**Hand-over after the visit: crop-spraying drone**

The customer is a group of farm-machinery dealers. They'll sell and hire a six-rotor battery spraying drone to growers and contractors who work wet, steep or small fields. They expect 200 a year at a middle price: cost matters, but a grounded machine in spraying week costs them more.

**What it must do**
- Carry 16 litres (16 kg). Spray at least 4 l/min at 3 bar.
- Lift at least 1.6 times its full take-off weight.
- Fly 6 minutes, starting full, on one battery.
- Hold its height over the crop, notice obstacles, and show the pilot the view ahead at dusk.
- No fault in the spray circuit may stop flight control.

**Size and mass**
- At most 32 kg with battery and no liquid; two people lift it.
- At most 3.0 m across the turning blade tips.
- Packed for a pickup: 2.2 x 1.0 m, 0.85 m high, blades still fitted.

**Field use**
- Battery and liquid are changed between flights without tools.
- It lands on 60 mm stubble and stands full on a 15 degree slope.
- It survives touching down full at twice its weight.
- Rain, dust, hosing down and crop chemicals are daily life.

**What it must fit**
- The dealers' battery: 51.8 V, 17.5 Ah, fused at 250 A, 6.4 kg, hard case 290 x 168 x 64 mm. Two 10 mm sockets, 22 mm apart, are in one large face, a handle is on the opposite face, and each end has a 6 mm catch hole.
- Their stock flat-fan nozzles: G1/8 thread, 0.59 l/min each at 3 bar.

**Our side:** a small maker with machining, sheet metal, welding and assembly. Outside suppliers mould, cast, forge, extrude, print, form plastics, and make composites and electronics.

# The design

**1. What the brief means in newtons**

I set the design mass at 24.9 kg with battery, so 40.9 kg at take-off, or 401 N. Each rotor hovers at 67 N. I size for 132 N each: 6 x 132 = 792 N, 1.97 times the weight.

A landing at twice the weight puts 2 x 401 / 4 = 200 N on each of four legs.

**2. Propellers and the hexagon**

- At blade height the rotors stand 937 mm from the centre and from each other. Propellers of 838 mm leave about 100 mm between tips and span 2.71 m.
- A 914 mm propeller would leave about 23 mm, too little for flexing arms. A 762 mm one needs about 10% more ideal hover power (838 / 762).
- One arm points ahead and one astern. Neighbouring rotors turn opposite ways, so their torques cancel.

| Each rotor | Needs | Has |
|---|---|---|
| Hover torque | 5 x 67 / 132 = 2.5 N m | 3.2 N m rated |
| Full-thrust torque | 4.96 N m (estimate) | 5 N m peak |
| Full-thrust current | 5 / 0.127 N m/A = 39 A | 60 A controller |

The motors drive directly at up to 3,300 rpm. There is no spare peak torque.

**3. Packing into a pickup**

The four side arms fold against the nose and tail arms. With their blades tucked in, and the nose and tail blades left straight across, the machine packs to 1.99 x 0.84 m. Folding all six arms would pack shorter, but adds two joints that each carry about 90 N m, for length the brief doesn't need.

**4. The tank goes through the frame**

Slung below, 16 litres over a 294 x 202 mm inside stands 269 mm deep before any sloping floor or filler. That fills the space under the frame and puts the filler out of reach. So the tank drops through both plates, with its filler on top and the liquid's centre about 40 mm below the bottom plate.

- It is HDPE with a 3 mm wall, rotationally moulded, which suits a hollow body at 200 a year.
- It hangs on two side belts under quarter-turn latches. The outlet elbow has a hand nut, and the valve under it shuts itself.
- A channel in its back takes the battery leads.

The battery hangs behind and the pumps ahead. The battery's moment, 63 N x 0.151 m = 9.5 N m, would take only 5 N of trim at nose and tail even without the pumps.

**5. Two thin plates instead of one thick one**

A side arm brings 132 N x 0.736 m = 97 N m to its root. Two 2 mm plates, 52 mm apart between centres, take that as 1.9 kN in each. One plate would have to take it in bending.

I choose 6061-T6 over carbon plate. It accepts clinch nuts and is simply laser cut, but it costs mass. Behind the tank opening the top plate has a 31 mm strip, braced by a 36 mm web between two hatches.

**6. Arms and the fold**

- Arms are 40 x 37 mm carbon tube. At the knuckle's shoulder, 132 N x 0.598 m = 79 N m over 1,683 mm3 gives 47 MPa.
- Each side root has a barrel, slotted on one side. The knuckle turns in it on an upright M6 bolt.
- An acetal sleeve on M45 x 3 runs over the barrel's last 22 mm and closes the slot. Eight turns (24 mm) free the arm. A side latch would leave the slotted mouth free to spread under about 2 kN.
- An O-ring brakes the sleeve. On the folded arm the sleeve's rim bears on the barrel and holds the arm there.
- Nose and tail tubes are bonded into plain sockets.

**7. Blades that fold**

A blade of about 94 g pulls an estimated 2.0 kN at full speed. A 12 mm stainless bush, seated in the hub below and the strap above, takes this in double shear: 1,000 N / 92 mm2 = 11 MPa. The M5 screw only clamps. Blades are PA6-GF30, moulded in two hands.

**8. Motor pods**

Each die-cast pod clamps on its tube, and a screw into the tube keeps the motor upright. The controller sits on an aluminium lid, which carries its heat out into the rotor's wash. Casting forms the room, clamp and lamp boss together, though 1,200 pods a year is few for a die.

**9. Getting the liquid out**

4 / 0.59 = 6.8, so eight nozzles. They hang in pairs under the side arms, each pair with its own 1.2 l/min pump. A boom across the frame would be about 1.6 m wide and need folds of its own. The bars lie along the arms and fold with them.

**10. Legs and what hangs low**

- Carbon legs of 25 x 23 mm splay 17.5 degrees to 600 mm skids, 664 mm apart. At the mount's mouth, 200 N x 0.132 m = 26 N m over 435 mm3 gives 61 MPa.
- A radar for height and obstacles hangs from the cross bar, 81 mm above the ground. A camera with lamps looks ahead from the nose.

**11. Power, cables and hoses**

- Six harnesses at 40 A, with pumps and avionics, make about 245 A at most, just under the battery's 250 A fuse. That 2% rests on an estimated torque, so the 60 A controllers must be limited to 40 A each; the model has no such limit yet. The battery plug is rated at 300 A, and two 25 mm2 leads feed a potted distribution board.
- The pumps have a 10 A fused branch. Flight control has its own 5 A branch.
- Harnesses run inside the arms and pass each pivot on the inside of the fold, with slack in the arm. The 8 mm hoses run below the arms.

**12. How the rest is made**

- Roots, knuckles and leg mounts: turned, then milled. The shop can do this with simple drilling jigs.
- Plates, carriers, lids and box cover: laser cut, folded where needed, anodised.
- Covers: PC-ABS, 2.5 mm, injection moulded with 1 degree of draft. Thermoforming has cheaper tools but can't form the screw wells.
- Blades, spray tees, spray elbows and skid tees: moulded PA6-GF30.
- Bought: motors, controllers, pumps, nozzles, radar, carbon tube, avionics.

**Building it**

1. Fit the pump box, battery carrier, potted board and modules to the bottom plate.
2. Set the roots on their pins, add the top plate, and bolt through into the leg mounts, or into locknuts at nose and tail.
3. Add legs, skids, braces, cross bar and radar.
4. Pin the knuckles, screw on the sleeves, bond and rivet the tubes.
5. Fit pods and motors, draw the harnesses through, plug in the controllers, close the lids.
6. Add drop bars, avionics and hoses, then hulls and covers.
7. Lower in the tank and slide in the battery. Propellers go on last.

**Service**

- Between flights, pull two plungers and slide the battery out. Refill through the cap, or turn two latches, unscrew the elbow, unplug the float switch and swap the tank.
- Two hatches under the rear cover reach most of the board's plugs. The two foremost power plugs and the three signal plugs are reached only with the tank out.

**Check against the brief**

| Target | Verdict |
|---|---|
| 16 litres | Met: about 17 to the brim |
| 4 l/min at 3 bar | Not shown: the nozzles take 8 x 0.59 = 4.7, the pumps give 4 x 1.2 = 4.8 at their own ports; hose and valve losses must be worked out, the pumps chosen to suit, and both tested |
| Lift 1.6 times weight | Met by calculation: 1.97, or 1.8 at 28 kg; thrust to be tested |
| 6 minutes | Met by calculation: 0.8 x 17.5 Ah x 51.8 V / 5,200 W = 8.4 min |
| 32 kg | Not shown: 24.9 kg is a design mass and 28 kg a guess; all pieces, cables and hoses must be added up, then weighed |
| 3.0 m over tips | Met: 2.71 m |
| 2.2 x 1.0 x 0.85 m packed | Met: 1.99 x 0.84 x 0.75 m |
| No tools between flights | Met: plungers, cap, latches and elbow nut turn or pull by hand |
| 60 mm stubble | Met: 81 mm |
| 15 degree slope | Met: with the mass centre taken at 500 mm, its line moves 134 mm; the skids reach 295 mm |
| Landing at twice the weight | To be drop-tested; the leg tubes see 61 MPa if all four share the load, twice that on two; stress at their upper bolt holes is still to be worked out |
| Spray fault leaves flight control alive | Met for the supply, by separate fused branches; the spray unit's and float switch's signal leads still need isolators, then faults on them to be tested |
| Height, obstacles, view ahead | Radar and camera fitted, to be tested; a video link to the pilot isn't in the model yet and must be added |
| Battery and nozzles | Nozzles met: G1/8. The battery's size, 10 mm pins and 22 mm spacing match; the dealers must still give the places of sockets and catch holes, and the holes' tolerance |
| Rain, dust, hosing, chemicals | To be tested |
| Middle price | Not costed |

**Weak spots to settle before release**

- The aluminium parts may bring the mass nearer 28 kg. Lift would then be 1.8 times the weight and flight about 7.5 minutes, still inside the brief; at 32 kg, 1.68 times and 6.6 minutes.
- The strip behind the tank opening has an estimated buckling margin of only 1.6 in a full yaw. It needs a load test.
- Glass-filled blades need a spin test before anyone stands near them.
- The nozzles hang under the side rotors only, so the wash must fill the middle of the swath. A water test must show it.

**Still open**

- There is no stop button. The radio disarms the motors, and the battery's switch cuts everything, but nobody can reach that switch safely while the blades turn. So the flight controller must be set to stop the motors by itself when the radio link is lost on the ground, and never in the air; the model doesn't show that setting yet. Before release, both cases have to be tested with the transmitter switched off.

design.py (build123d, millimetres) builds the pieces and their assembly, and ends with product, the parts list, where each made piece names the folder of its shop programs. Its other words: bodies: what moves as one, the first standing still; joins: how the copies of a body hold; joints: a tree, each at 0 in the pose drawn; stops: copies that meet at the end of a range; cables: drawn only; order: each copy with the way it comes from, and how far; show: about six seconds of the product at work; carries: the load of its use; yearly: how many are made in a year; spec: the ratings, loads, sizes and flows of such a product; drives: what moves each axis; tools: tool points with their payload; balances: it walks, flies, swims or balances. Part 1 of 4:

FILE: design.py
"""Six-rotor crop sprayer. The nose points to -y and its left side is +x; arms count from the nose, anticlockwise."""

import functools
import math

from build123d import *


def sin(angle):
    return math.sin(math.radians(angle))


def cos(angle):
    return math.cos(math.radians(angle))


def both_sides(points):
    """The points and their mirror images across x = 0, in order round an outline."""
    return [*points, *((-p[0], *p[1:]) for p in reversed(points))]


def ring(radius, count, start=0):
    return [(radius * cos(start + 360 * k / count), radius * sin(start + 360 * k / count)) for k in range(count)]


def corners(x, y):
    return [(x, y), (-x, y), (-x, -y), (x, -y)]


# Layout: a regular hexagon, its tail arm straight astern
ARMS = (1, 2, 3, 4, 5, 6)
END_ARMS = (1, 4)
SIDE_ARMS = (2, 3, 5, 6)  # these fold and carry the drop bars and legs
HAND = {2: -1, 3: 1, 5: -1, 6: 1}  # 1: the arm folds anticlockwise
AZIMUTH = {n: 60 * n - 150 for n in ARMS}
ROTOR_ANGLE = {1: 22, 2: 138, 3: 114, 4: 54, 5: 157, 6: 157}
DIHEDRAL = 3.5
SIDE_ROOT_R, END_ROOT_R = 207, 243  # from the centre to the middle of a root
SIDE_REACH, END_REACH = 736, 700  # from there to the motor shaft
LEAD_IN = 0.5
CLEAR = {3: 3.4, 4: 4.5, 5: 5.5}  # clearance holes
PITCH = {3: 0.5, 4: 0.7, 5: 0.8}
G18, G18_PITCH = 9.73, 0.907  # G1/8 pipe thread
G14, G14_PITCH = 13.157, 1.337  # G1/4 pipe thread
CLINCH = {3: (4.2, 6.3, 1.5), 4: (5.4, 7.9, 2), 10: (14, 17.4, 6)}  # self-clinching nuts: hole, body, height
SEAL_T, SEAL_SET = 1.5, 1.2  # flat seals, free and squeezed

PLATE_T = 2
KEEL_Z = 520
FRAME_GAP = 50
FLOOR_Z = KEEL_Z + PLATE_T
DECK_Z = FLOOR_Z + FRAME_GAP + PLATE_T
ARM_Z = FLOOR_Z + FRAME_GAP / 2
PLATE_INSET = 4  # inside the covers' outer face
PLATE_CORNER = 4
SIDE_POSTS = corners(196, 42)
END_POSTS = corners(104, 158)
ROOF_SCREWS = corners(50, 212)
HULL_SCREWS = both_sides([(40, -248), (76, -194)])
RAIL_WINDOW = (186, 36, 52)  # x, width, length
KEEL_TONGUE = (94, 60)  # half width, y: it reaches into the tank's channel and carries the board
DECK_HATCH = [(18, 138), (68, 138), (68, 164), (46, 198), (18, 198)]  # one each side, over the board's plugs; the web between braces the tank's opening
DECK_SLOT = (-184, 80, 24)  # y, width, length: for the flight controller's leads
KEEL_SLOT = (-131, 36, 12)  # y, width, length: for the pumps' leads
GROMMET_HOLE = 12
WINDOW_CORNER = 8
SENSOR_GROMMETS = [(72, 76), (-72, 76)]
CAMERA_LEAD = (-24, -206)

# Covers
NOSE, NECK, SHOULDER, FLANK = (50, -268), (124, -152), (180, -152), (221, -81)  # corners of the plan, front left
COVER_WALL, COVER_DRAFT = 2.5, 1
SKIRT_Z, SEAM_Z, ROOF_Z = 505, 551, 596.5
REAR_EAVE_Z, REAR_BEVEL = 578, 30
RIDGE = (92, -121, 648)
HOOD_FOOT, HOOD_HIP = (72, -228, ROOF_Z), (130, -126, 612)
SHOULDER_TOP, SHOULDER_END = (127, -114, 620), -66
CHIN, CHIN_FALL = (52, -286, 518), 3
SEAM = 0.3  # each cover stops so far short of a split line
SIDE_WRAP = 14  # the side covers reach round the shoulders, which stiffens their skirts
ROOT_NOTCH = 52
WELL_D, WELL_BOSS = 7, 11  # screw wells
HULL_END = 147  # the floors stop short of the boxes
TANK_ROOM = 4  # between tank and covers

# Tank
TANK_WALL = 3
TANK_X, TANK_Y, TANK_CHAMFER = 150, 104, 24
TANK_BOTTOM_Z, TANK_KNEE_Z, TANK_HIP_Z, TANK_TOP_Z = 221, 268, 290, 694
TANK_FOOT = (106, 78)  # half sizes of the flat bottom
TANK_ROUND, TANK_BEAD_ROUND = 12, 7
TANK_STEP_Z = 606  # where the head begins
TANK_HEAD_X, TANK_HEAD_Y = 153, (-72, 122)
TANK_PLAY = 3  # between its wall and the plates' edges
TRIM_BACK, TRIM_LIP, TRIM_T, TRIM_SET = 2.5, 5, 1.5, 1.2  # rubber on those edges; tank and covers squeeze its lip
KEEL_TRIM_FROM = 110  # x: below, it lines the tank's two ends
TANK_RIB = (26, -114, 262, 326)  # half width, face, knee, top
TANK_GROOVE = (230, 36, 10, 45)  # length, width, depth, slope: the grooves stiffen the front wall behind the pump box
TANK_GROOVE_Z = (385, 450, 515)  # the top one faces the bottom plate's bare edge
OUTLET_SLOPE = 40
OUTLET_DOWN = 27  # along the slope, from the rib's knee
OUTLET_HOLE = 22
TANK_CHANNEL = (82, 104, -22)  # half widths at floor and mouth, floor: it takes the leads and leaves 17.1 litres to the brim
FILL_MARK = (674, 60, 2, 0.5)  # height of 16 litres; length, width, depth
BELT = (170, 62, 22)  # reach, half length, height: the tank hangs on these
BELT_Z = DECK_Z + TRIM_SET
LATCHES = [(180, 0), (-180, 0)]  # they turn over the belts
LATCH_D, LATCH_NOSE, LATCH_TAIL, LATCH_T, LATCH_PLAY = 14, 24, 18, 7, 0.3
FILLER = (110, -22)
FILLER_TILT, FILLER_D, FILLER_H, FILLER_HOLE = 12, 76, 16, 60
HUMP_TILT, HUMP_H = 20, 22  # the blind neck on the other side
FLOAT_AT, FLOAT_HOLE = (40, 262), 16  # x, z in the channel
CAP_THREAD, CAP_PITCH, CAP_TRAVEL = 72, 4, 16
CAP_D, CAP_H = 88, 32

# Arm roots and folds; x runs out along the arm from the middle of the root
TUBE_D, TUBE_BORE = 40, 37
ROOT_D, ROOT_HALF, ROOT_WAIST_D, ROOT_WAIST_HALF, ROOT_BORE = 64, 19, 34, 7, 22
ROOT_BOLTS = corners(13, 15.5)
ROOT_PINS, PIN_D, PIN_L, PIN_IN, PIN_HOLE = [(14.5, 6), (-14.5, -6)], 3, 12, 6, 3.1  # they locate root, bottom plate and leg mount
ROOT_SEAL_X, ROOT_EASE = (3, 15), 3  # the harness's seal, and the chamfer beyond it
BARREL_D, BARREL_END, BARREL_BORE, BARREL_FLOOR = 50, 100, 40.1, 27
PIVOT_X, PIVOT_HOLE, PIVOT_GRIP = 58, 6.1, 47
PIVOT_FLAT, PIVOT_RUN_OUT = 12, 10
FOLD_ANGLE = 73.65  # until the pod lies against the nose or tail arm
SLOT_X = PIVOT_X - 16  # the slot's end stays clear of the folded arm
SLOT_CORNER = 8
KNUCKLE_TAIL, KNUCKLE_TAIL_D, KNUCKLE_BORE = 9, 35, 33
NOTCH_W, NOTCH_END = 20, PIVOT_X + 16  # the harness leaves the folded knuckle through this
LOCK_D, LOCK_PITCH = 45, 3  # M45 x 3
LOCK_FROM, LOCK_TO = 103, 138
LOCK_RING, LOCK_GROOVE = (40, 2.5), (104.5, 3.15, 40.9)  # O-ring that brakes the sleeve; its groove: from, width, floor
THREAD_FROM, SLEEVE_THREAD_FROM, SLEEVE_LAND = 109, 111, 45.2  # the sleeve is plain over the ring
LOCK_TURNS, LOCK_OFF_TURNS = 8, 13  # until the arm is free; until the sleeve is off its thread
LOCK_FOLDED_TURNS = 0.37  # short of home: there its rim bears on the barrel's flank and holds the folded arm against its stop
SPIGOT_D, SPIGOT_L = 36.8, 70
RIVET_HOLE, ARM_RIVET_X, SOCKET_RIVET_X = 4.1, 192, 70  # one rivet on each side backs the glue and clocks the tube
SLEEVE_D, SLEEVE_SKIRT, SLEEVE_BORE, SLEEVE_EDGE = 56, 22, 50.15, 2
FLUTES, FLUTE_D, FLUTE_DEPTH, FLUTE_L = 10, 10, 1.5, 36
SOCKET_D, SOCKET_END, SOCKET_BORE, SOCKET_FLOOR = 46, 111, 40.2, 32  # nose and tail
SOCKET_RING_D, SOCKET_RING_L = 50, 7
TIE_X = 280  # hose strap
SKIRT_CLIP = (220.5, -25, 496)  # on a side cover's skirt; it carries the rear arm's hose

# Motor pod; the origin is where the motor's axis meets the arm's
POD_R, POD_TOP_R, POD_RIM_R = 49, 47.7, 48.4
POD_TOP, POD_RIM = 25, -24
POD_DECK, POD_ROOM_R, POD_ROOM_TOP_R, POD_EDGE = 3, 46.4, 45.2, 2
CLAMP_D, CLAMP_BORE, CLAMP_END, CLAMP_FLOOR, CLAMP_WAY = 46, 40.1, -112, -53, 36
CLAMP_EARS, CLAMP_EAR_Y, CLAMP_EAR_D, CLAMP_EAR_UP, CLAMP_EAR_DOWN = (-101, -77), 26.5, 10, 6, 8
SLIT_W, SLIT_SAW, SLIT_END = 1.5, 63, (-72, 48)  # the saw's last centre
CLOCK_X, CLOCK_BOSS_D, CLOCK_HOLE = -64, 9, 4.1  # a screw in a hole of the tube keeps the motor upright
POD_BOSSES, POD_BOSS_D = ring(43.5, 4, 45), 6.5
POD_TAP_L = 8
LAMP_Z, LAMP_R = -4, 52
LAMP_BOSS, LAMP_SEAT, LAMP_WINDOW = (56, 32), (48, 25), (42, 19)
LENS_T = 2
DIE_DRAFT = 2
MOTOR_FEET = ring(22, 4, 45)  # 4 x M4 on a 44 circle
MOTOR_PILOT = 30
PHASE_HOLE, PHASE_AT = 14, (28, -13)
GASKET_T, GASKET_SET, GASKET_BORE = 1, 0.8, 79
LID_T, LID_FILLET = 3, 4
LID_Z = POD_RIM - GASKET_SET - LID_T
ESC, ESC_X, ESC_SCREWS = (56, 42, 26), 6, [(-12, 0), (24, 0)]
ESC_SUPPLY_PLUG, ESC_PHASE_PLUG, ESC_SUPPLY_Z = (14, 16, 11), (20, 8, 14), -6

# Motor, from its foot
MOTOR_D, MOTOR_H, MOTOR_GAP = 93, 35, 5
MOTOR_BASE_D, STATOR_D, STATOR_SLOTS, MAGNETS = 80, 83, 24, 28
STATOR_Z = (8, 28)
BEARING = (12, 24, 6)  # 6901
BEARING_Z = (2, 21)

HUB_T, HUB_W, HUB_PAD, HUB_FILLET = 10, 24, (30, 44), 5.5
HUB_SCREWS, HUB_SINK_D, HUB_SINK = corners(8, 16), 8, 6
HUB_BORE = 10
BLADE_PIVOT_R = 32
STRAP_T, STRAP_W = 5, 22
WASHER_T = 1
BLADE_ROOT_D, BLADE_ROOT_T, BLADE_BORE = 36, 6, 12.2
BUSH_D, BUSH_BORE = 11.95, 5.1
BUSH_SEAT_D, BUSH_SEAT = 12, 2  # the bush stands in hub and strap and takes the blade's pull; its screw only clamps
WAVE_GAP = 0.7  # a wave washer under each blade gives its friction
BLADE_FOLD = (117, 134)  # back until it meets the hub, forward until it meets the strap
BLADE_EDGE = 0.6  # trailing edge
BLADE_CAMBER = 0.04
BLADE_ROWS = [  # from the pivot, leading edge, chord, thickness, angle, rise
    (0, 16, 32, 5, 0, 0),
    (18, 16.5, 35, 5.6, 2, 0),
    (40, 17, 41, 6, 14, 0),
    (65, 20, 59, 6, 22, 0),
    (90, 22, 68, 6, 21, 0),
    (140, 21, 64, 5.8, 16.5, 1),
    (200, 18, 55, 5, 13, 2.5),
    (270, 14, 45, 3.8, 10.5, 5),
    (335, 10, 35, 2.6, 9, 7.5),
    (370, 6, 27, 2, 8, 9),
    (387, -2, 12, 1.4, 7.5, 10),
]
HUB_Z = MOTOR_H
BLADE_Z = HUB_Z + HUB_T + WAVE_GAP + WASHER_T + BLADE_ROOT_T / 2
STRAP_Z = BLADE_Z + BLADE_ROOT_T / 2 + WASHER_T

# Drop bars
STEM_X = -42  # from the motor's axis
HEAD_FLANGE_D, HEAD_FLANGE_T, HEAD_D, HEAD_L = 42, 6, 28, 54
HEAD_SCREWS = ring(17.2, 4, 45)
HEAD_SOCKET, HEAD_WAY, HEAD_WAY_END = 16, 10, 18
HEAD_PORT_Z, HEAD_PORT_FACE, HEAD_PORT_SPOT = -25, 11, 18
STEM_D, STEM_L = 22, 142
BAR_D, THIN_WALL = 14, 1
GLUE_GAP = 0.25
FITTING_WALL = 2.7
TEE_HALF, TEE_FLOOR, TEE_TOP, TEE_WAY = 16, 17, 40, 9
ELBOW_MOUTH, ELBOW_FLOOR, ELBOW_DROP, ELBOW_BOSS_D, ELBOW_WAY = 17.5, 6, 18, 16, 8.8
ELBOW_TAP_L = 9
NOZZLE_X = (34, -152)  # from the stem
BAR_HOLE = 7
BAR_Z = LID_Z - HEAD_L + HEAD_SOCKET - STEM_L - TEE_FLOOR

# Landing gear
LEG_D, LEG_L = 25, 472
LEG_SPLAY, LEG_SWING = 17.5, 10  # from upright; toward nose or tail, seen from above
LEG_RAKE = math.degrees(math.asin(sin(LEG_SPLAY) * sin(LEG_SWING)))  # against the skid
LEG_TWIST = math.degrees(math.atan(sin(LEG_SWING) / cos(LEG_SWING) * cos(LEG_SPLAY)))
LEG_SHIFT = 2.5  # inboard, so that the bolts stand in the middle of the mount's head
MOUNT_HEAD_D, MOUNT_HEAD_L, MOUNT_CONE_L, MOUNT_D, MOUNT_L, MOUNT_WAY = 54, 16, 30, 31, 85, 22
MOUNT_FLOOR, MOUNT_BOLT, MOUNT_TAP_L, MOUNT_PIN_L = 35, 70, 12.5, 5
MOUNT_RISE = 9  # of the blank over the middle of its sloping face
LEG_FIT = 0.2
SKID_L, SLEEVE_L, FOAM_D, FOAM_ROUND = 600, 140, 40, 5
FOAM_BORE = LEG_D - 1.5
SKID_Z = FOAM_D / 2
LEG_SPAN = (KEEL_Z - SKID_Z) / cos(LEG_SPLAY)  # down to the skid's axis
FOOT_WALL, FOOT_HALF, FOOT_TOP, FOOT_BOLT, FOOT_GRIP = 3, 26, 55, 38, 33
FOOT_GAP = 0.6  # between the tee's halves
FOOT_FLOOR = LEG_SPAN - MOUNT_FLOOR - LEG_L
BRACE_DOWN = 328  # along the leg
COLLAR_W, COLLAR_EAR, COLLAR_SLIT, COLLAR_BOLT, COLLAR_EAR_END = 18, 4, 1.5, 24, 31
COLLAR_GRIP = COLLAR_SLIT + 2 * COLLAR_EAR
STRUT_WALL = 2  # bolts clamp across these tubes
FLAT_L, FLAT_HOLE, CROSS_HOLE = 22, 7, 9  # pressed tube ends; holes from the end
FLAT_T, FLAT_W, FLAT_BLEND = 2 * STRUT_WALL, math.pi * (BAR_D - STRUT_WALL) / 2 + STRUT_WALL, 1.2 * BAR_D

# Radar
RADAR_D, RADAR_H, RADAR_FLANGE_T = 134, 105, 5
GUARD, GUARD_H, GUARD_GAP = 100, 25, 20
GUARD_SCREWS = corners(30, 30)
GUARD_HOLES = [*GUARD_SCREWS, (0, 0)]  # the middle screw passes the cross bar and keeps the radar level
CLIP_X, CLIP_AXIS, CLIP_HOLE_X = 59, 9.3, 14
RADAR_LEAD = (-30, 60)

# Boxes; the origin is on the frame's underside, in the back of the carrier, which opens to -y
BOX_Y = 118
SHEET_T, BOX_COVER_T, BEND_R = 1.5, 1, 1.5
BOX_HALF, BOX_DEPTH, BOX_H, BOX_TOP = 147, 70, 187, -30
SHELF, TOP_FLANGE, SIDE_FLANGE, SIDE_FLANGE_Z = 67, 26, 22, (-172, -40)
BOX_NOTCH = (62, 86, 16)  # half widths at foot and top, depth
CARRIER_SCREWS = [(x, -14) for x in (-125, -45, 45, 125)]
BOX_SCREWS = [(-13.5, -54), (-13.5, -158)]  # y, z
BATTERY_GUIDE = 60  # the rear carrier's side flanges guide the battery onto its plug
CATCH, CATCH_PIN, CATCH_TRAVEL, CATCH_THREAD = (-44, -58), 6, 7, 10  # y, z of the plungers that hold it
CLINCH_HOLE = CLINCH[4][0]
PUMP_X, PUMP_Z, PUMP_SIZE, PUMP_PORT_Y = (-84, -28, 28, 84), -76, 44, -20.5
PUMP_SCREWS, PUMP_HEAD = [(-17, 17), (17, -17)], 36
MANIFOLD, MANIFOLD_TOP, MANIFOLD_SCREWS, GALLERY = (210, 29, 25), -122, (-56, 56), 11.8
METER_X, METER_HOLE = PUMP_X[-1], 20
PUMP_WINDOWS = [(x, -163, 76, 22) for x in (-88, 0, 88)] + [(x, -30, 76, 26) for x in (-88, 0, 88)]  # x, z, width, height
BATTERY_WINDOWS = [(x, -96, 58, 120) for x in (-97, 97)] + [(0, -140, 60, 50)]
BATTERY, HANDLE = (290, 64, 168), (130, 38, 14)  # handle: span, reach, thickness
GUSSET_DEPTH, GUSSET_H, GUSSET_TIP, GUSSET_FLANGE, GUSSET_RELIEF = 32, 120, 12, 20, 6  # behind the battery's carrier
GUSSET_X, GUSSET_HOLE_X, GUSSET_SCREW_Y, GUSSET_STUDS = (-50, 50), 12, 22, (-30, -108)
PLUG_Z, PLUG_WINDOW, PLUG_SCREWS = -80, (41, 19), (-28, 28)
PAD, PAD_T = (70, 42), 5  # foam under the flight controller

# Electronics
BOARD, BOARD_T, BOARD_Y, BOARD_LIFT = (96, 112), 1.6, 126, 10
BOARD_Z = FLOOR_Z + BOARD_LIFT
TRAY_WALL, TRAY_GAP, TRAY_DEPTH, TRAY_LEDGE = 1.5, 1.5, 3.5, 4  # round and under the board
POTTING_H, FREEBOARD = 4, 0.5  # over the board
TRAY_FEET, TRAY_FOOT_D, TRAY_FOOT_H = both_sides([(56, -48), (24, 64)]), 9, 6.5  # x, y on the board, as all that follows
POWER_PLUGS = {2: (48, -4, 0), 3: (48, 17, 0), 1: (48, 38, 0), 4: (0, 56, 90), 5: (-48, 17, 180), 6: (-48, -4, 180)}  # x, y, heading
BRANCH_PLUGS = {"spray": (-48, 33, 180), "avionics": (-48, 46, 180)}
POWER_PLUG_SIZE, BRANCH_PLUG_SIZE = (17, 16, 16, 8.5), (12, 12, 11, 7)  # on the board, beyond its edge, width, height
POWER_PINS, POWER_PIN_HOLE = [(-15, 3.6), (-15, -3.6)], 2.7  # minus, plus
BRANCH_PINS, BRANCH_PIN_HOLE = [(-9, 2.5), (-9, -2.5)], 1.8
TERMINALS, TERMINAL_D, TERMINAL_H, TERMINAL_HOLE = [(14, -45), (-14, -45)], 16, 10, 6.4  # plus, minus
CAPACITORS, CAPACITOR_D = [(17, 6.5), (-17, 6.5), (17, 27.5), (-17, 27.5)], 12.5
SENSOR_PLUGS, SENSOR_WAYS = [(36, -42), (-36, -42)], 4
TRUNK_PLUG, TRUNK_WAYS = (0, -22), 12
CONTROLLER, CONTROLLER_Y = (73, 46, 18), -146
RECEIVER, RECEIVER_Y = (48, 24, 12), -211
ANTENNA_D, ANTENNA_H, ANTENNA_AT = 46, 14, (66, -140)
SPRAY_UNIT, SPRAY_UNIT_Y = (66, 36, 16), -166
POWER_UNIT, POWER_UNIT_AT = (54, 26, 14), (14, -205)
CAMERA, CAMERA_Y, CAMERA_SCREWS = (88, 38, 20), -219, [(36, -228), (-36, -228)]

UP = (Align.CENTER, Align.CENTER, Align.MIN)
DOWN = (Align.CENTER, Align.CENTER, Align.MAX)
CUT = Mode.SUBTRACT
FAR = 1000


# Where things stand

def spot(frame, x=0, y=0, z=0):
    return (frame * Pos(x, y, z)).position


def heading(frame, x=0, y=0, z=0):
    return (spot(frame, x, y, z) - frame.position).normalized()


FLIP = Rot(180, 0, 0)
REACH = {n: SIDE_REACH if n in SIDE_ARMS else END_REACH for n in ARMS}
STATION = {n: Rot(0, 0, AZIMUTH[n]) * Pos(SIDE_ROOT_R if n in SIDE_ARMS else END_ROOT_R, 0, 0) for n in ARMS}  # on the ground, under each root
ROOT = {n: STATION[n] * Pos(0, 0, ARM_Z) * Rot(0, -DIHEDRAL, 0) for n in ARMS}
POD = {n: ROOT[n] * Pos(REACH[n], 0, 0) for n in ARMS}
MOTOR = {n: POD[n] * Pos(0, 0, POD_TOP) for n in ARMS}
ROTOR = {n: MOTOR[n] * Rot(0, 0, ROTOR_ANGLE[n]) for n in ARMS}
BLADE = {(n, k): ROTOR[n] * Rot(0, 0, 180 * k) * Pos(BLADE_PIVOT_R, 0, BLADE_Z) for n in ARMS for k in (0, 1)}
HEAD = {n: POD[n] * Pos(STEM_X, 0, LID_Z) for n in SIDE_ARMS}
PORT = {n: HEAD[n] * Pos(-HEAD_PORT_FACE, 0, HEAD_PORT_Z) * Rot(0, -90, 0) for n in SIDE_ARMS}
BAR = {n: POD[n] * Pos(STEM_X, 0, BAR_Z) for n in SIDE_ARMS}
ELBOW = {(n, k): BAR[n] * Pos(NOZZLE_X[k], 0, 0) * Rot(0, 0, 180 * (1 - k)) for n in SIDE_ARMS for k in (0, 1)}
NOZZLE = {key: place * Pos(0, 0, -ELBOW_DROP - SEAL_SET) for key, place in ELBOW.items()}
MOUNT_TURN = 30 - LEG_SWING  # of the root's bolts against the leg's lean
MOUNT = {n: STATION[n] * Pos(0, 0, KEEL_Z) * Rot(0, 0, -HAND[n] * MOUNT_TURN) * Pos(-LEG_SHIFT, 0, 0) * Rot(0, -LEG_SPLAY, 0) for n in SIDE_ARMS}
LEG = {n: MOUNT[n] * Rot(0, 0, -HAND[n] * LEG_TWIST) for n in SIDE_ARMS}  # x is square to the side's two legs
FOOT = {n: LEG[n] * Pos(0, 0, -LEG_SPAN) * Rot(0, 0, 90 - 90 * HAND[n]) * Rot(-LEG_RAKE, 0, 0) for n in SIDE_ARMS}
COLLAR = {n: LEG[n] * Pos(0, 0, -BRACE_DOWN) * Rot(0, 0, 90 + 90 * HAND[n]) for n in SIDE_ARMS}
FOOT_Y = FOOT[3].position.Y
BRACE_X, BRACE_Y, BRACE_Z = spot(COLLAR[3], (COLLAR_GRIP + FLAT_T) / 2, COLLAR_BOLT, 0)
BRACE_ROLL = math.degrees(math.asin(heading(LEG[3], x=1).Z))
SIDES = (Rot(0, 0, 0), Rot(0, 0, 180))  # left, right; front, rear
SKID = [side * Pos(FOOT[3].position.X, 0, SKID_Z) * Rot(0, -BRACE_ROLL, 0) for side in SIDES]
BRACE = [side * Pos(BRACE_X, 0, BRACE_Z) * Rot(0, -BRACE_ROLL, 0) for side in SIDES]
CROSS_Z = BRACE_Z - BAR_D / 2 - FLAT_T / 2
RADAR = Pos(0, 0, CROSS_Z - CLIP_AXIS)
CLIP = [side * RADAR * Pos(CLIP_X, 0, 0) * Rot(0, 0, 90) for side in SIDES]
BOX = [side * Pos(0, -BOX_Y, KEEL_Z) for side in SIDES]
BOX_END = [Pos(s * BOX_HALF, y, z) * Rot(0, 90 * s, 0) for s in (1, -1) for y, z in BOX_SCREWS]  # z points out of the carrier's flange
CATCH_SEAT = [Pos(s * BOX_HALF, *CATCH) * Rot(0, 90 * s, 0) for s in (1, -1)]
PLUNGER = [BOX[1] * seat * Pos(0, 0, CLINCH[CATCH_THREAD][2]) for seat in CATCH_SEAT]
BACK = Rot(-90, 0, 0)  # z points out of a carrier's back
GUSSET = [BOX[1] * Pos(x - GUSSET_HOLE_X, 0, 0) for x in GUSSET_X]
PUMP = [BOX[0] * Pos(x, -SHEET_T, PUMP_Z) for x in PUMP_X]
GALLERY_AT = BOX[0] * Pos(0, PUMP_PORT_Y, MANIFOLD_TOP - MANIFOLD[2] / 2)
METER = GALLERY_AT * Pos(METER_X, 0, -MANIFOLD[2] / 2 - SEAL_SET)
FILLER_AXIS = Pos(*FILLER, TANK_TOP_Z) * Rot(0, FILLER_TILT, 0)
HUMP_AXIS = Pos(-FILLER[0], FILLER[1], TANK_TOP_Z) * Rot(0, -HUMP_TILT, 0)
FILLER_SEAT = FILLER_AXIS * Pos(0, 0, FILLER_H)
OUTLET = Pos(0, TANK_RIB[1], TANK_RIB[2]) * Rot(90 + OUTLET_SLOPE, 0, 0) * Pos(0, -OUTLET_DOWN, 0)
FLOAT = Pos(FLOAT_AT[0], TANK_CHANNEL[2], FLOAT_AT[1]) * BACK
LATCH = [side * Pos(*LATCHES[0], DECK_Z) for side in SIDES]
BOARD_TOP = Pos(0, BOARD_Y, BOARD_Z + BOARD_T)
POWER_PLUG, BRANCH_PLUG = ({n: BOARD_TOP * Pos(x, y, 0) * Rot(0, 0, turn) for n, (x, y, turn) in plugs.items()} for plugs in (POWER_PLUGS, BRANCH_PLUGS))
TERMINAL = [BOARD_TOP * Pos(*p) for p in TERMINALS]
CONTROLLER_Z = DECK_Z + PAD_T
PLAN = both_sides([NOSE, NECK, SHOULDER, FLANK, *((x, -y) for x, y in (FLANK, SHOULDER, NECK, NOSE))])

# Half sections of turned pieces: (along the axis, diameter)
ROOT_BLOCK = [(-ROOT_HALF, ROOT_D), (-ROOT_WAIST_HALF, ROOT_D), (-ROOT_WAIST_HALF, ROOT_WAIST_D), (ROOT_WAIST_HALF, ROOT_WAIST_D), (ROOT_WAIST_HALF, ROOT_D), (ROOT_HALF, ROOT_D)]
ROOT_MOUTH = [(-ROOT_HALF, ROOT_BORE + 4), (-ROOT_HALF + 2, ROOT_BORE)]  # eases the cable in
FOLD_ROOT_OUTSIDE = [*ROOT_BLOCK, (ROOT_HALF, BARREL_D), (BARREL_END - LEAD_IN, BARREL_D), (BARREL_END, BARREL_D - 2 * LEAD_IN)]
FOLD_ROOT_INSIDE = [*ROOT_MOUTH, (BARREL_FLOOR - ROOT_EASE, ROOT_BORE), (BARREL_FLOOR, ROOT_BORE + 2 * ROOT_EASE), (BARREL_FLOOR, BARREL_BORE),
                    (BARREL_END - LEAD_IN, BARREL_BORE), (BARREL_END, BARREL_BORE + 2 * LEAD_IN)]
END_ROOT_OUTSIDE = [*ROOT_BLOCK, (ROOT_HALF, SOCKET_D), (SOCKET_END - SOCKET_RING_L - 5, SOCKET_D), (SOCKET_END - SOCKET_RING_L, SOCKET_RING_D),
                    (SOCKET_END - 1, SOCKET_RING_D), (SOCKET_END, SOCKET_RING_D - 2)]
END_ROOT_INSIDE = [*ROOT_MOUTH, (SOCKET_FLOOR, ROOT_BORE), (SOCKET_FLOOR, SOCKET_BORE), (SOCKET_END - LEAD_IN, SOCKET_BORE), (SOCKET_END, SOCKET_BORE + 2 * LEAD_IN)]
KNUCKLE_START, KNUCKLE_END = PIVOT_X - KNUCKLE_TAIL, LOCK_TO + SPIGOT_L
KNUCKLE_OUTSIDE = [(KNUCKLE_START, KNUCKLE_TAIL_D), (PIVOT_X, TUBE_D), (LOCK_FROM, TUBE_D), (LOCK_FROM, LOCK_D - 2 * LEAD_IN), (LOCK_FROM + LEAD_IN, LOCK_D), (LOCK_TO - 2, LOCK_D), (LOCK_TO, LOCK_D - 4),
                   (LOCK_TO, SPIGOT_D), (KNUCKLE_END - LEAD_IN, SPIGOT_D), (KNUCKLE_END, SPIGOT_D - 2 * LEAD_IN)]
KNUCKLE_INSIDE = [(KNUCKLE_START, KNUCKLE_BORE), (KNUCKLE_END, KNUCKLE_BORE)]
SLEEVE_START = BARREL_END - SLEEVE_SKIRT
SLEEVE_OUTSIDE = [(SLEEVE_START, SLEEVE_D - 2 * LEAD_IN), (SLEEVE_START + LEAD_IN, SLEEVE_D), (LOCK_TO - SLEEVE_EDGE, SLEEVE_D), (LOCK_TO, SLEEVE_D - 2 * SLEEVE_EDGE)]
SLEEVE_INSIDE = [(SLEEVE_START, SLEEVE_BORE + 2 * LEAD_IN), (SLEEVE_START + LEAD_IN, SLEEVE_BORE), (BARREL_END, SLEEVE_BORE), (BARREL_END, SLEEVE_LAND + 1),
                 (BARREL_END + 1.5, SLEEVE_LAND), (SLEEVE_THREAD_FROM, SLEEVE_LAND), (SLEEVE_THREAD_FROM, LOCK_D), (LOCK_TO, LOCK_D)]
MOUNT_OUTSIDE = [(-MOUNT_L, MOUNT_D - 2), (-MOUNT_L + 1, MOUNT_D), (-MOUNT_CONE_L, MOUNT_D), (-MOUNT_HEAD_L, MOUNT_HEAD_D), (MOUNT_RISE, MOUNT_HEAD_D)]
MOUNT_INSIDE = [(-MOUNT_L, LEG_D + LEG_FIT + 2 * LEAD_IN), (-MOUNT_L + LEAD_IN, LEG_D + LEG_FIT), (-MOUNT_FLOOR, LEG_D + LEG_FIT), (-MOUNT_FLOOR, MOUNT_WAY), (MOUNT_RISE, MOUNT_WAY)]
HEAD_OUTSIDE = [(-HEAD_L, HEAD_D - 2), (-HEAD_L + 1, HEAD_D), (-HEAD_FLANGE_T, HEAD_D), (-HEAD_FLANGE_T, HEAD_FLANGE_D), (0, HEAD_FLANGE_D)]
HEAD_INSIDE = [(-HEAD_L, STEM_D + GLUE_GAP + 2 * LEAD_IN), (-HEAD_L + LEAD_IN, STEM_D + GLUE_GAP), (HEAD_SOCKET - HEAD_L, STEM_D + GLUE_GAP), (HEAD_SOCKET - HEAD_L, HEAD_WAY),
               (-HEAD_WAY_END, HEAD_WAY), (-HEAD_WAY_END + 0.3 * HEAD_WAY, 0), (0, 0)]


# Helpers

def turned(outside, inside=None, axis=Axis.Z):
    """The solid between two half sections, each of (along the axis, diameter); solid right through without the second."""
    inside = inside or [(outside[0][0], 0), (outside[-1][0], 0)]
    across = Vector(0, 0, 1) if abs(axis.direction.Z) < 0.9 else Vector(1, 0, 0)
    section = Plane(axis.position, x_dir=axis.direction, z_dir=axis.direction.cross(across))
    with BuildPart() as body:
        with BuildSketch(section):
            with BuildLine():
                Polyline(list(dict.fromkeys((a, d / 2) for a, d in [*outside, *reversed(inside)])), close=True)
            make_face()
        revolve(axis=axis)
    return body.part


def tube(outer, bore, start, end, axis=Axis.Z):
    return turned([(start, outer), (end, outer)], [(start, bore), (end, bore)], axis)


def outline(points, inset=0, corner=0):
    with BuildSketch() as sketch:
        with BuildLine():
            Polyline(points, close=True)
        make_face()
        if inset:
            offset(amount=-inset, kind=Kind.INTERSECTION)
        if corner:
            fillet(sketch.vertices(), corner)
    return sketch.sketch


def prism(points, bottom, top, inset=0):
    with BuildPart() as body:
        with BuildSketch(Plane.XY.offset(bottom)):
            add(outline(points, inset))
        extrude(amount=top - bottom)
    return body.part


def facet(a, b, c, within):
    """The plane through three points, facing away from a fourth."""
    a, b, c = Vector(a), Vector(b), Vector(c)
    normal = (b - a).cross(c - a)
    return Plane(a, z_dir=normal if normal.dot(a - Vector(within)) > 0 else -normal)


def wall(a, b, within=(0, 0, 0)):
    return facet((*a, 0), (*b, 0), (*a, 1), within)


def level(z, way):
    return Plane((0, 0, z), z_dir=(0, 0, way))


def paired(*planes):
    """Each plane and its mirror image across x = 0."""
    return [*planes, *(Plane((-p.origin.X, p.origin.Y, p.origin.Z), z_dir=(-p.z_dir.X, p.z_dir.Y, p.z_dir.Z)) for p in planes)]


def faceted(planes, inset=0, corner=0):
    """The convex solid behind the planes, set in by inset; its outer edges have the radius corner."""
    with BuildPart() as body:
        Box(2 * FAR, 2 * FAR, 2 * FAR)
        for plane in planes:
            split(bisect_by=plane.offset(-max(inset, corner)), keep=Keep.BOTTOM)
        if corner:
            offset(amount=corner - inset, kind=Kind.ARC)
    return body.part


def octagon(x, y, cut):
    return both_sides([(x - cut, -y), (x, cut - y), (x, y - cut), (x - cut, y)])


TANK_PLAN = octagon(TANK_X, TANK_Y, TANK_CHAMFER)
HEAD_PLAN = [(x, y + sum(TANK_HEAD_Y) / 2) for x, y in octagon(TANK_HEAD_X, (TANK_HEAD_Y[1] - TANK_HEAD_Y[0]) / 2, TANK_CHAMFER)]
CHANNEL_HALF = [(TANK_CHANNEL[1], TANK_Y), (TANK_CHANNEL[0], TANK_CHANNEL[2])]
RIB_PLAN = both_sides([(TANK_RIB[0], TANK_RIB[1]), (TANK_RIB[0] + 8, -TANK_Y), (TANK_RIB[0] + 8, TANK_Y / 2)])
DECK_OPENING = both_sides([*RIB_PLAN[:2], *TANK_PLAN[:4]])  # the tank's plan with its rib
KEEL_OPENING = both_sides([*RIB_PLAN[:2], *TANK_PLAN[:4], CHANNEL_HALF[0], KEEL_TONGUE])
ROOT_BOLT_SPOTS = [tuple(spot(STATION[n], x, y))[:2] for n in ARMS for x, y in ROOT_BOLTS]
ROOT_PIN_SPOTS = [tuple(spot(STATION[n], x, HAND.get(n, 1) * y))[:2] for n in ARMS for x, y in ROOT_PINS]
CARRIER_SPOTS = [tuple(spot(box, x, y))[:2] for box in BOX for x, y in CARRIER_SCREWS]
HULL_SPOTS = [tuple(spot(side, x, y))[:2] for side in SIDES for x, y in HULL_SCREWS]
BOARD_SPOTS = [(x, BOARD_Y + y) for x, y in TRAY_FEET]
GUSSET_SPOTS = [tuple(spot(gusset, GUSSET_HOLE_X, GUSSET_SCREW_Y))[:2] for gusset in GUSSET]
DECK_NUTS, KEEL_NUTS = ROOF_SCREWS, HULL_SPOTS + BOARD_SPOTS


# Frame

def plate_blank(opening):
    """What both plates share: outline, tank opening and bolt holes."""
    with BuildSketch() as blank:
        add(outline(PLAN, PLATE_INSET, PLATE_CORNER))
        add(outline(opening, -TANK_PLAY, PLATE_CORNER), mode=CUT)
        with Locations(*ROOT_BOLT_SPOTS):
            Circle(CLEAR[5] / 2, mode=CUT)
        with Locations(*SIDE_POSTS, *END_POSTS):
            Circle(CLEAR[3] / 2, mode=CUT)
    return blank.sketch


def make_top_plate():
    with BuildPart() as plate:
        with BuildSketch():
            add(plate_blank(DECK_OPENING))
            hatch = outline(DECK_HATCH, corner=WINDOW_CORNER)
            add([hatch, hatch.mirror(Plane.YZ)], mode=CUT)
            with Locations((0, DECK_SLOT[0])):
                RectangleRounded(*DECK_SLOT[1:], WINDOW_CORNER, mode=CUT)
            with Locations(*DECK_NUTS):
                Circle(CLINCH[3][0] / 2, mode=CUT)
            with Locations(*LATCHES):
                Circle(CLINCH_HOLE / 2, mode=CUT)
        extrude(amount=PLATE_T)
    return plate.part


def make_bottom_plate():
    with BuildPart() as plate:
        with BuildSketch():
            add(plate_blank(KEEL_OPENING))
            with Locations(*both_sides([(RAIL_WINDOW[0], 0)])):
                RectangleRounded(*RAIL_WINDOW[1:], WINDOW_CORNER, mode=CUT)
            with Locations((0, KEEL_SLOT[0])):
                SlotOverall(*KEEL_SLOT[1:], mode=CUT)
            with Locations(*CARRIER_SPOTS, *GUSSET_SPOTS):
                Circle(CLEAR[4] / 2, mode=CUT)
            with Locations(*SENSOR_GROMMETS, CAMERA_LEAD):
                Circle(GROMMET_HOLE / 2, mode=CUT)
            with Locations(*KEEL_NUTS):
                Circle(CLINCH[3][0] / 2, mode=CUT)
            with Locations(*ROOT_PIN_SPOTS):
                Circle(PIN_HOLE / 2, mode=CUT)
        extrude(amount=PLATE_T)
    return plate.part


# Covers

def leaning(a, b, lean, z=SEAM_Z):
    """A wall through a and b at height z that draws in upward (1) or downward (-1)."""
    return facet((*a, z), (*b, z), wall(a, b).offset(-sin(COVER_DRAFT)).origin + Vector(0, 0, z + lean * cos(COVER_DRAFT)), (0, 0, z))


@functools.cache
def skin(inset, lean=1):
    """The body's outside as one solid, set in by inset. The upper covers are cut from it with lean 1, the hulls with -1."""
    core = (0, 0, ARM_Z)
    rear = {p: (p[0], -p[1]) for p in (NOSE, NECK, SHOULDER, FLANK)}
    floor, roof, waist = level(SKIRT_Z if lean < 0 else SKIRT_Z - 20, -1), level(ROOF_Z, 1), level(SEAM_Z - 20, -1)

    def side(a, b):
        return leaning(a, b, lean)

    def bevel(a, b):
        """The rear roof falls to its eave along the wall from a to b."""
        return facet((*a, REAR_EAVE_Z), (*b, REAR_EAVE_Z), wall(a, b).offset(-REAR_BEVEL).origin + Vector(0, 0, ROOF_Z), core)

    middle = [*paired(side(SHOULDER, FLANK), side(FLANK, rear[FLANK]), side(rear[FLANK], rear[SHOULDER])), side(NECK, SHOULDER), side(rear[NECK], rear[SHOULDER])]
    nose = [*paired(side(NOSE, NECK)), side(NOSE, (0, NOSE[1])), Plane((0, FLANK[1], 0), z_dir=(0, 1, 0))]
    tail = [*paired(side(rear[NOSE], rear[NECK])), side(rear[NOSE], (0, -NOSE[1])), Plane((0, -FLANK[1], 0), z_dir=(0, -1, 0))]
    flank_fall = facet((*FLANK, ROOF_Z), (*rear[FLANK], REAR_EAVE_Z), (FLANK[0] - REAR_BEVEL, -FLANK[1], ROOF_Z), core)
    hood = [level(RIDGE[2], 1), facet(RIDGE, (0, *RIDGE[1:]), (*NOSE, ROOF_Z), core), *paired(facet(RIDGE, HOOD_FOOT, HOOD_HIP, core), facet(RIDGE, HOOD_HIP, (RIDGE[0], 0, RIDGE[2]), core))]
    shoulders = [facet(SHOULDER_TOP, (*NECK, ROOF_Z), (*SHOULDER, ROOF_Z), core), facet(SHOULDER_TOP, (0, *SHOULDER_TOP[1:]), (0, SHOULDER_END, ROOF_Z), core),
                 *paired(facet(SHOULDER_TOP, (*SHOULDER, ROOF_Z), (*FLANK, ROOF_Z), core)), Plane((0, SHOULDER_END, 0), z_dir=(0, 1, 0))]
    with BuildPart() as body:
        add(faceted([*middle, floor, roof, *paired(flank_fall, bevel(rear[FLANK], rear[SHOULDER])), bevel(rear[NECK], rear[SHOULDER])], inset))
        add(faceted([*nose, floor, roof], inset))
        add(faceted([*tail, floor, roof, *paired(bevel(rear[NOSE], rear[NECK])), bevel(rear[NOSE], (0, -NOSE[1]))], inset))
        if lean > 0:
            add([faceted([*nose, waist, *hood], inset), faceted([*middle, waist, *shoulders], inset)])
    return body.part


def sector(toward, bottom, top):
    """What lies toward the nose (-90), the left (0) or the tail (90), between two heights."""
    x, y = 2 * (SHOULDER[0] - SIDE_WRAP), 2 * SHOULDER[1]
    return prism([(0, 0), *{-90: [(-x, y), (x, y)], 0: [(x, y), (x, -y)], 90: [(x, -y), (-x, -y)]}[toward]], bottom, top, SEAM)


def tank_room(more=0):
    """The tank and its rib pass through this."""
    with BuildPart() as room:
        for plan in (TANK_PLAN, RIB_PLAN):
            add(faceted([leaning(a, b, -1, DECK_Z) for a, b in zip(plan, plan[1:] + plan[:1])], -TANK_ROOM - more))
    return room.part


def belt_room():
    """A side cover is open round the tank's belt and its latch."""
    reach, half, height = BELT
    with BuildPart() as room:
        with BuildSketch(Plane.XY.offset(DECK_Z)):
            RectangleRounded(2 * (reach + TANK_ROOM), 2 * (half + TANK_ROOM), TANK_ROOM)
            SlotCenterToCenter(2 * LATCHES[0][0], LATCH_D + TANK_ROOM)
        extrude(amount=2 * height)
        add(prism(HEAD_PLAN, DECK_Z, FAR, -1))
    return room.part


def well(d, start, end):
    """A cone that is d across at a screw's seat and widens away from it."""
    return turned([(start, d), (end, d + 2 * abs(end - start) * sin(COVER_DRAFT))])


def root_notch(n, way):
    """Room for a root in a cover's wall, open upward (1) or downward (-1)."""
    half, far = ROOT_NOTCH / 2, way * 2 * ROOT_NOTCH
    with BuildPart() as notch:
        with BuildSketch(Plane.YZ.offset(ROOT_HALF)):
            with Locations((0, ARM_Z + 1.5)):
                Circle(half)
                add(outline(both_sides([(half, 0), (half + abs(far) * sin(COVER_DRAFT), far)])[::way]))
        extrude(amount=ROOT_HALF)
    return STATION[n] * notch.part


COVER_WELLS = {-90: [p for p in ROOF_SCREWS + END_POSTS if p[1] < 0], 0: [p for p in SIDE_POSTS if p[0] > 0], 90: [p for p in ROOF_SCREWS + END_POSTS if p[1] > 0]}
COVER_ROOTS = {-90: [1], 0: [2, 3], 90: [4]}
COVER_RIM = {-90: SEAM_Z + SEAM, 0: SKIRT_Z, 90: SEAM_Z + SEAM}


def upper_cover(toward):
    """Screwed to the top plate through its wells. Front and rear have a wall of their own against the tank, which seals on the plate's trim."""
    with BuildPart() as shell:
        add(skin(0))
        add(skin(COVER_WALL), mode=CUT)
        if toward:
            add(tank_room(COVER_WALL) & skin(COVER_WALL / 2) & sector(toward, DECK_Z + TRIM_SET, FAR))
        for p in COVER_WELLS[toward]:
            add(Pos(*p) * well(WELL_BOSS, DECK_Z, RIDGE[2]) & skin(COVER_WALL / 2))
            add(Pos(*p) * well(WELL_D, DECK_Z + COVER_WALL, RIDGE[2]), mode=CUT)
            with Locations((*p, DECK_Z)):
                Cylinder(CLEAR[3] / 2, COVER_WALL, align=UP, mode=CUT)
        add([tank_room(), *(root_notch(n, -1) for n in COVER_ROOTS[toward])], mode=CUT)
        add(sector(toward, COVER_RIM[toward], FAR), mode=Mode.INTERSECT)
    return shell.part


def make_canopy():
    return upper_cover(-90)


def make_rear_cover():
    return upper_cover(90)


HULL_WELLS = {n: [p for p in HULL_SPOTS if (p[1] < 0) == (n == 1)] for n in END_ARMS}


def hull_reach(n):
    with BuildPart() as reach:
        add(sector(AZIMUTH[n], 0, SEAM_Z - SEAM))
        Box(FAR, 2 * HULL_END, FAR, align=UP, mode=CUT)
    return reach.part


def chin(inset, lean):
    x, y, z = CHIN
    sides = [*paired(leaning((x, y), (x, 0), lean, z)), leaning((x, y), (0, y), lean, z)]
    top = Plane((0, y, z), z_dir=(0, -sin(CHIN_FALL), cos(CHIN_FALL)))
    return faceted([*sides, top, Plane((0, NOSE[1] + 10, 0), z_dir=(0, 1, 0)), level(SKIRT_Z - 2 * inset, -1)], inset)


def hull(n):
    with BuildPart() as tray:
        add(skin(0, -1))
        if n == 1:  # a step under the nose arm, hollow from below
            add(chin(0, -1) - chin(COVER_WALL - 0.3, 1))
        add([skin(COVER_WALL, -1), root_notch(n, 1)], mode=CUT)
        add(hull_reach(n), mode=Mode.INTERSECT)
        with Locations(*HULL_WELLS[n]):
            add(well(WELL_BOSS, KEEL_Z, SKIRT_Z))
            add(well(WELL_D, KEEL_Z - COVER_WALL, SKIRT_Z), mode=CUT)
            Cylinder(CLEAR[3] / 2, KEEL_Z, align=UP, mode=CUT)
    return tray.part


def make_nose_hull():
    with BuildPart() as tray:
        add(hull(1))
        with Locations(*((*p, SKIRT_Z) for p in CAMERA_SCREWS)):
            Cylinder(CLEAR[3] / 2, COVER_WALL, align=UP, mode=CUT)
        with Locations((*CAMERA_LEAD, SKIRT_Z)):
            Cylinder(GROMMET_HOLE / 2, COVER_WALL, align=UP, mode=CUT)
    return tray.part


def make_tail_hull():
    return hull(4)


def make_left_cover():
    with BuildPart() as side:
        add(upper_cover(0))
        add(belt_room(), mode=CUT)
    return side.part


def make_right_cover():
    with BuildPart() as side:
        add(make_left_cover())
        mirror(about=Plane.YZ, mode=Mode.REPLACE)
    return side.part


# Tank

def tank_neck(inset, height):
    with BuildPart() as neck:
        with Locations((0, 0, height - inset)):
            Cylinder(FILLER_D / 2 - inset, height + 40 - 2 * inset, align=DOWN)
        fillet(neck.edges().sort_by(Axis.Z)[-1], TANK_WALL + 1 - inset)
    return neck.part


def tank_groove(inset):
    """A slot with sloping flanks. The origin is in the middle of its mouth."""
    length, width, depth, slope = TANK_GROOVE
    grown = 2 * inset / math.cos(math.radians(slope))
    with BuildPart() as groove:
        with BuildSketch(Plane.XZ.reverse()):
            SlotOverall(length + grown, width + grown)
        extrude(amount=depth + inset, taper=slope)
        fillet(groove.faces().sort_by(Axis.Y)[-1].edges(), TANK_BEAD_ROUND + inset)
    return groove.part


@functools.cache
def tank_body(inset):
    """The tank's outside as one solid, set in by inset."""
    core = (0, 0, (TANK_KNEE_Z + KEEL_Z) / 2)
    a, b, c = TANK_PLAN[:3]
    foot_x, foot_y = TANK_FOOT
    rib_half, rib_face, rib_knee, rib_top = TANK_RIB
    reach, belt_half, belt_h = BELT
    sides = [*map(wall, TANK_PLAN, TANK_PLAN[1:] + TANK_PLAN[:1])]
    sump = [level(TANK_BOTTOM_Z, -1), *paired(facet((*b, TANK_HIP_Z), (*c, TANK_HIP_Z), (foot_x, 0, TANK_BOTTOM_Z), core))]
    for way in (-1, 1):
        knee = (a[0], way * TANK_Y, TANK_KNEE_Z)
        sump += [facet(knee, (0, *knee[1:]), (0, way * foot_y, TANK_BOTTOM_Z), core),
                 *paired(facet(knee, (c[0], way * c[1], TANK_HIP_Z), (foot_x - TANK_CHAMFER, way * foot_y, TANK_BOTTOM_Z), core))]
    step = [level(TANK_STEP_Z + 40, 1), Plane((0, -TANK_Y, TANK_STEP_Z), z_dir=(0, -1, 1))]
    head = [*map(wall, HEAD_PLAN, HEAD_PLAN[1:] + HEAD_PLAN[:1]), level(TANK_STEP_Z, -1), level(TANK_TOP_Z, 1)]
    rib = [*paired(wall((rib_half, rib_face), (rib_half + 8, -TANK_Y))), wall((0, rib_face), (1, rib_face)), Plane((0, -foot_y / 2, 0), z_dir=(0, 1, 0)),
           Plane(OUTLET), level(TANK_BOTTOM_Z - 4, -1), Plane((0, rib_face, rib_top), z_dir=(0, -1, 1))]
    belt = [*paired(wall((reach, 0), (reach, 1))), wall((0, belt_half), (1, belt_half)), wall((0, -belt_half), (1, -belt_half)), level(BELT_Z, -1), level(BELT_Z + belt_h, 1)]
    floor_y = TANK_CHANNEL[2]
    with BuildPart() as body:
        add(faceted([*sides, *sump, *step, Plane((0, floor_y, 0), z_dir=(0, 1, 0))], inset, TANK_ROUND))
        with Locations(*((0, -TANK_Y, z) for z in TANK_GROOVE_Z)):
            add(tank_groove(inset), mode=CUT)
        fillet(creases(body.part), TANK_BEAD_ROUND - inset)
        for cheek in paired(wall(*CHANNEL_HALF, within=(TANK_X, floor_y, 0))):  # either side of the channel
            add(faceted([*sides, *sump, *step, cheek, Plane((0, floor_y - 3 * TANK_ROUND, 0), z_dir=(0, -1, 0))], inset, TANK_ROUND))
        add(faceted(head, inset, TANK_ROUND))
        add(faceted(rib, inset, TANK_BEAD_ROUND))
        for way in (-1, 1):
            add(faceted([*belt, Plane((way * (TANK_X - 30), 0, 0), z_dir=(-way, 0, 0))], inset, TANK_BEAD_ROUND))
        add([FILLER_AXIS * tank_neck(inset, FILLER_H), HUMP_AXIS * tank_neck(inset, HUMP_H)])
        if not inset:
            height, length, width, depth = FILL_MARK
            with Locations(*((0, y, height) for y in TANK_HEAD_Y)):
                Box(length, 2 * depth, width, mode=CUT)
    return body.part


def creases(body):
    """The edges at which two faces meet at an angle."""
    sides = {}
    for face in body.faces():
        for edge in face.edges():
            sides.setdefault(edge, []).append(face.normal_at(edge @ 0.5))
    return [edge for edge, normals in sides.items() if normals[0].get_angle(normals[-1]) > 3]


def make_tank():
    """Its wall is even, so it runs round every inside corner."""
    with BuildPart() as hollow:
        add(tank_body(TANK_WALL))
        fillet(creases(hollow.part), TANK_WALL - 0.1)
    with BuildPart() as tank:
        add(tank_body(0))
        add(hollow.part, mode=CUT)
        for place, hole in ((FILLER_SEAT, FILLER_HOLE), (OUTLET, OUTLET_HOLE), (FLOAT, FLOAT_HOLE)):
            with Locations(place):
                Cylinder(hole / 2, 3 * TANK_WALL, mode=CUT)
    return tank.part

# Arm roots and folds

def root(outside, inside):
    """A turned root with two flats for the plates, four bolt holes and two for pins, square to the frame."""
    with BuildPart() as body:
        add(turned(outside, inside, Axis.X))
        with Locations(Rot(0, DIHEDRAL, 0)):
            with Locations((0, 0, FRAME_GAP / 2)):
                Box(2 * ROOT_HALF + 8, ROOT_D, ROOT_D, align=UP, mode=CUT)
            with Locations((0, 0, -FRAME_GAP / 2)):
                Box(2 * ROOT_HALF + 8, ROOT_D, ROOT_D, align=DOWN, mode=CUT)
            with Locations(*ROOT_BOLTS):
                Cylinder(CLEAR[5] / 2, ROOT_D, mode=CUT)
            with Locations(*((*p, -FRAME_GAP / 2) for p in ROOT_PINS)):
                Cylinder(PIN_D / 2, PIN_IN + 1, align=UP, mode=CUT)
    return body.part


def rivet_holes(x):
    return turned([(-ROOT_D, RIVET_HOLE), (ROOT_D, RIVET_HOLE)], axis=Axis((x, 0, 0), (0, 1, 0)))


def make_end_root():
    with BuildPart() as body:
        add(root(END_ROOT_OUTSIDE, END_ROOT_INSIDE))
        add(rivet_holes(SOCKET_RIVET_X), mode=CUT)
    return body.part


def make_left_fold_root():
    """The barrel is open to +y, where the arm swings out."""
    with BuildPart() as body:
        add(root(FOLD_ROOT_OUTSIDE, FOLD_ROOT_INSIDE))
        with BuildSketch(Plane.XZ):
            with Locations((SLOT_X, 0)):
                RectangleRounded(BARREL_END, BARREL_BORE, SLOT_CORNER, align=(Align.MIN, Align.CENTER))
        extrude(amount=-BARREL_D, mode=CUT)
        with BuildSketch(Plane.XZ):  # seats for the pivot's head and nut
            with Locations(*((PIVOT_X, way * (PIVOT_GRIP / 2 + PIVOT_RUN_OUT)) for way in (1, -1))):
                SlotCenterToCenter(PIVOT_FLAT, 2 * PIVOT_RUN_OUT)
        extrude(amount=BARREL_D / 2, both=True, mode=CUT)
        with Locations((PIVOT_X, 0, 0)):
            Cylinder(PIVOT_HOLE / 2, BARREL_D, mode=CUT)
    return body.part


def make_right_fold_root():
    with BuildPart() as body:
        add(make_left_fold_root())
        mirror(about=Plane.XZ, mode=Mode.REPLACE)
    return body.part


def make_knuckle():
    """Its tail is open to +y, on the inside of the fold, so that no edge sweeps across the harness."""
    start, width, floor = LOCK_GROOVE
    with BuildPart() as knuckle:
        add(turned(KNUCKLE_OUTSIDE, KNUCKLE_INSIDE, Axis.X))
        add([tube(LOCK_D, floor, start, start + width, Axis.X), rivet_holes(ARM_RIVET_X)], mode=CUT)
        with BuildSketch(Plane.XZ):
            with Locations((NOTCH_END, 0)):
                SlotOverall(3 * NOTCH_W, NOTCH_W, align=(Align.MAX, Align.CENTER))
        extrude(amount=-TUBE_D, mode=CUT)
        with Locations((PIVOT_X, 0, 0)):
            Cylinder(PIVOT_HOLE / 2, LOCK_D, mode=CUT)
    return knuckle.part


def make_lock_sleeve():
    """Screwed home on the open arm, its skirt embraces the root's barrel; on the folded arm, its rim presses on the barrel's flank."""
    with BuildPart() as sleeve:
        add(turned(SLEEVE_OUTSIDE, SLEEVE_INSIDE, Axis.X))
        with BuildSketch(Plane.YZ.offset(LOCK_TO)):
            with PolarLocations(SLEEVE_D / 2 + FLUTE_D / 2 - FLUTE_DEPTH, FLUTES):
                Circle(FLUTE_D / 2)
        extrude(amount=-FLUTE_L, mode=CUT)
    return sleeve.part


# Motor pod

def pod_drum():
    with BuildPart() as drum:
        add(turned([(POD_RIM, 2 * POD_RIM_R), (0, 2 * POD_R), (POD_TOP, 2 * POD_TOP_R)]))
        fillet(drum.edges().sort_by(Axis.Z)[-1], POD_EDGE)
    return drum.part


def pod_room():
    """The room for the motor controller, with four bosses along its wall."""
    ceiling = POD_TOP - POD_DECK
    with BuildPart() as room:
        add(turned([(POD_RIM, 2 * POD_ROOM_R), (ceiling, 2 * POD_ROOM_TOP_R)]))
        fillet(room.edges().sort_by(Axis.Z)[-1], 1)
        for x, y in POD_BOSSES:
            for z, d in ((POD_RIM, POD_BOSS_D), (ceiling, POD_BOSS_D + 2.4)):
                with BuildSketch(Plane.XY.offset(z)):
                    SlotCenterPoint((1.1 * x, 1.1 * y), (x, y), d)
            loft(ruled=True, mode=CUT)
    return room.part


def lamp_prism(size, inner, outer, draft=0):
    """A round-ended bar along x, through the lamp's middle, between two radii about the motor's axis. size holds at x = outer."""
    with BuildPart() as bar:
        for x in (outer / 2, outer):
            grown = 2 * (outer - x) * sin(draft)
            with BuildSketch(Plane.YZ.offset(x)):
                with Locations((0, LAMP_Z)):
                    SlotOverall(size[0] + grown, size[1] + grown)
        loft(ruled=True)
        add(tube(2 * outer - 0.02, 2 * inner, -POD_R, POD_R), mode=Mode.INTERSECT)
    return bar.part


def pod_outside():
    with BuildPart() as body:
        add(pod_drum())
        add(turned([(CLAMP_END, CLAMP_D), (0, CLAMP_D)], axis=Axis.X))
        add(lamp_prism(LAMP_BOSS, POD_R / 2, LAMP_R, DIE_DRAFT))
        add(Pos(CLOCK_X, 0) * turned([(0, CLOCK_BOSS_D + 2 * POD_TOP * sin(DIE_DRAFT)), (POD_TOP, CLOCK_BOSS_D)]))
        with BuildSketch() as ears:
            with Locations(*((x, CLAMP_EAR_Y - CLAMP_EAR_D / 2) for x in CLAMP_EARS)):
                SlotCenterToCenter(CLAMP_EAR_D, CLAMP_EAR_D, rotation=90)
        extrude(ears.sketch, amount=CLAMP_EAR_UP, taper=DIE_DRAFT)
        extrude(ears.sketch, amount=CLAMP_EAR_DOWN, dir=(0, 0, -1), taper=DIE_DRAFT)
    return body.part


def lamp_window():
    with BuildPart() as window:
        add(lamp_prism(LAMP_SEAT, LAMP_R - LENS_T, LAMP_R + 2))
        add(lamp_prism(LAMP_WINDOW, POD_R - 10, LAMP_R + 2, -DIE_DRAFT))
    return window.part


def clamp_way():
    """The harness passes from the arm into the room."""
    return turned([(CLAMP_FLOOR, CLAMP_WAY), (-CLAMP_WAY, CLAMP_WAY - 1.6)], axis=Axis.X)


def make_pod():
    with BuildPart() as pod:
        add(pod_outside())
        add([pod_room(), lamp_window(), clamp_way()], mode=CUT)
        add(turned([(CLAMP_END, CLAMP_BORE + 2 * LEAD_IN), (CLAMP_END + LEAD_IN, CLAMP_BORE), (CLAMP_FLOOR, CLAMP_BORE)], axis=Axis.X), mode=CUT)
        with BuildSketch():  # the clamp's slit
            with Locations((SLIT_END[0] - SLIT_SAW / 2, SLIT_END[1])):
                SlotCenterToCenter(SLIT_SAW, SLIT_SAW)
        extrude(amount=SLIT_W / 2, both=True, mode=CUT)
        with Locations(*((x, CLAMP_EAR_Y) for x in CLAMP_EARS)):
            Cylinder(CLEAR[4] / 2, CLAMP_EAR_UP, align=UP, mode=CUT)
            Cylinder(4 / 2, CLAMP_EAR_DOWN, align=DOWN, mode=CUT)
        with BuildSketch(Plane.XY.offset(POD_TOP)):
            Circle(MOTOR_PILOT / 2)
            with Locations(*MOTOR_FEET):
                Circle(CLEAR[4] / 2)
            with Locations(PHASE_AT):
                Circle(PHASE_HOLE / 2)
        extrude(amount=-POD_DECK, mode=CUT)
        with Locations((CLOCK_X, 0)):
            Cylinder(4 / 2, POD_TOP, align=UP, mode=CUT)
        with Locations(*((*p, POD_RIM) for p in POD_BOSSES)):
            Cylinder(3 / 2, POD_TAP_L, align=UP, mode=CUT)
            Cylinder(2.5 / 2, POD_TAP_L + 2, align=UP, mode=CUT)
    return pod.part


def make_lens():
    return lamp_prism([v - 2 * GLUE_GAP for v in LAMP_SEAT], LAMP_R - LENS_T, LAMP_R)
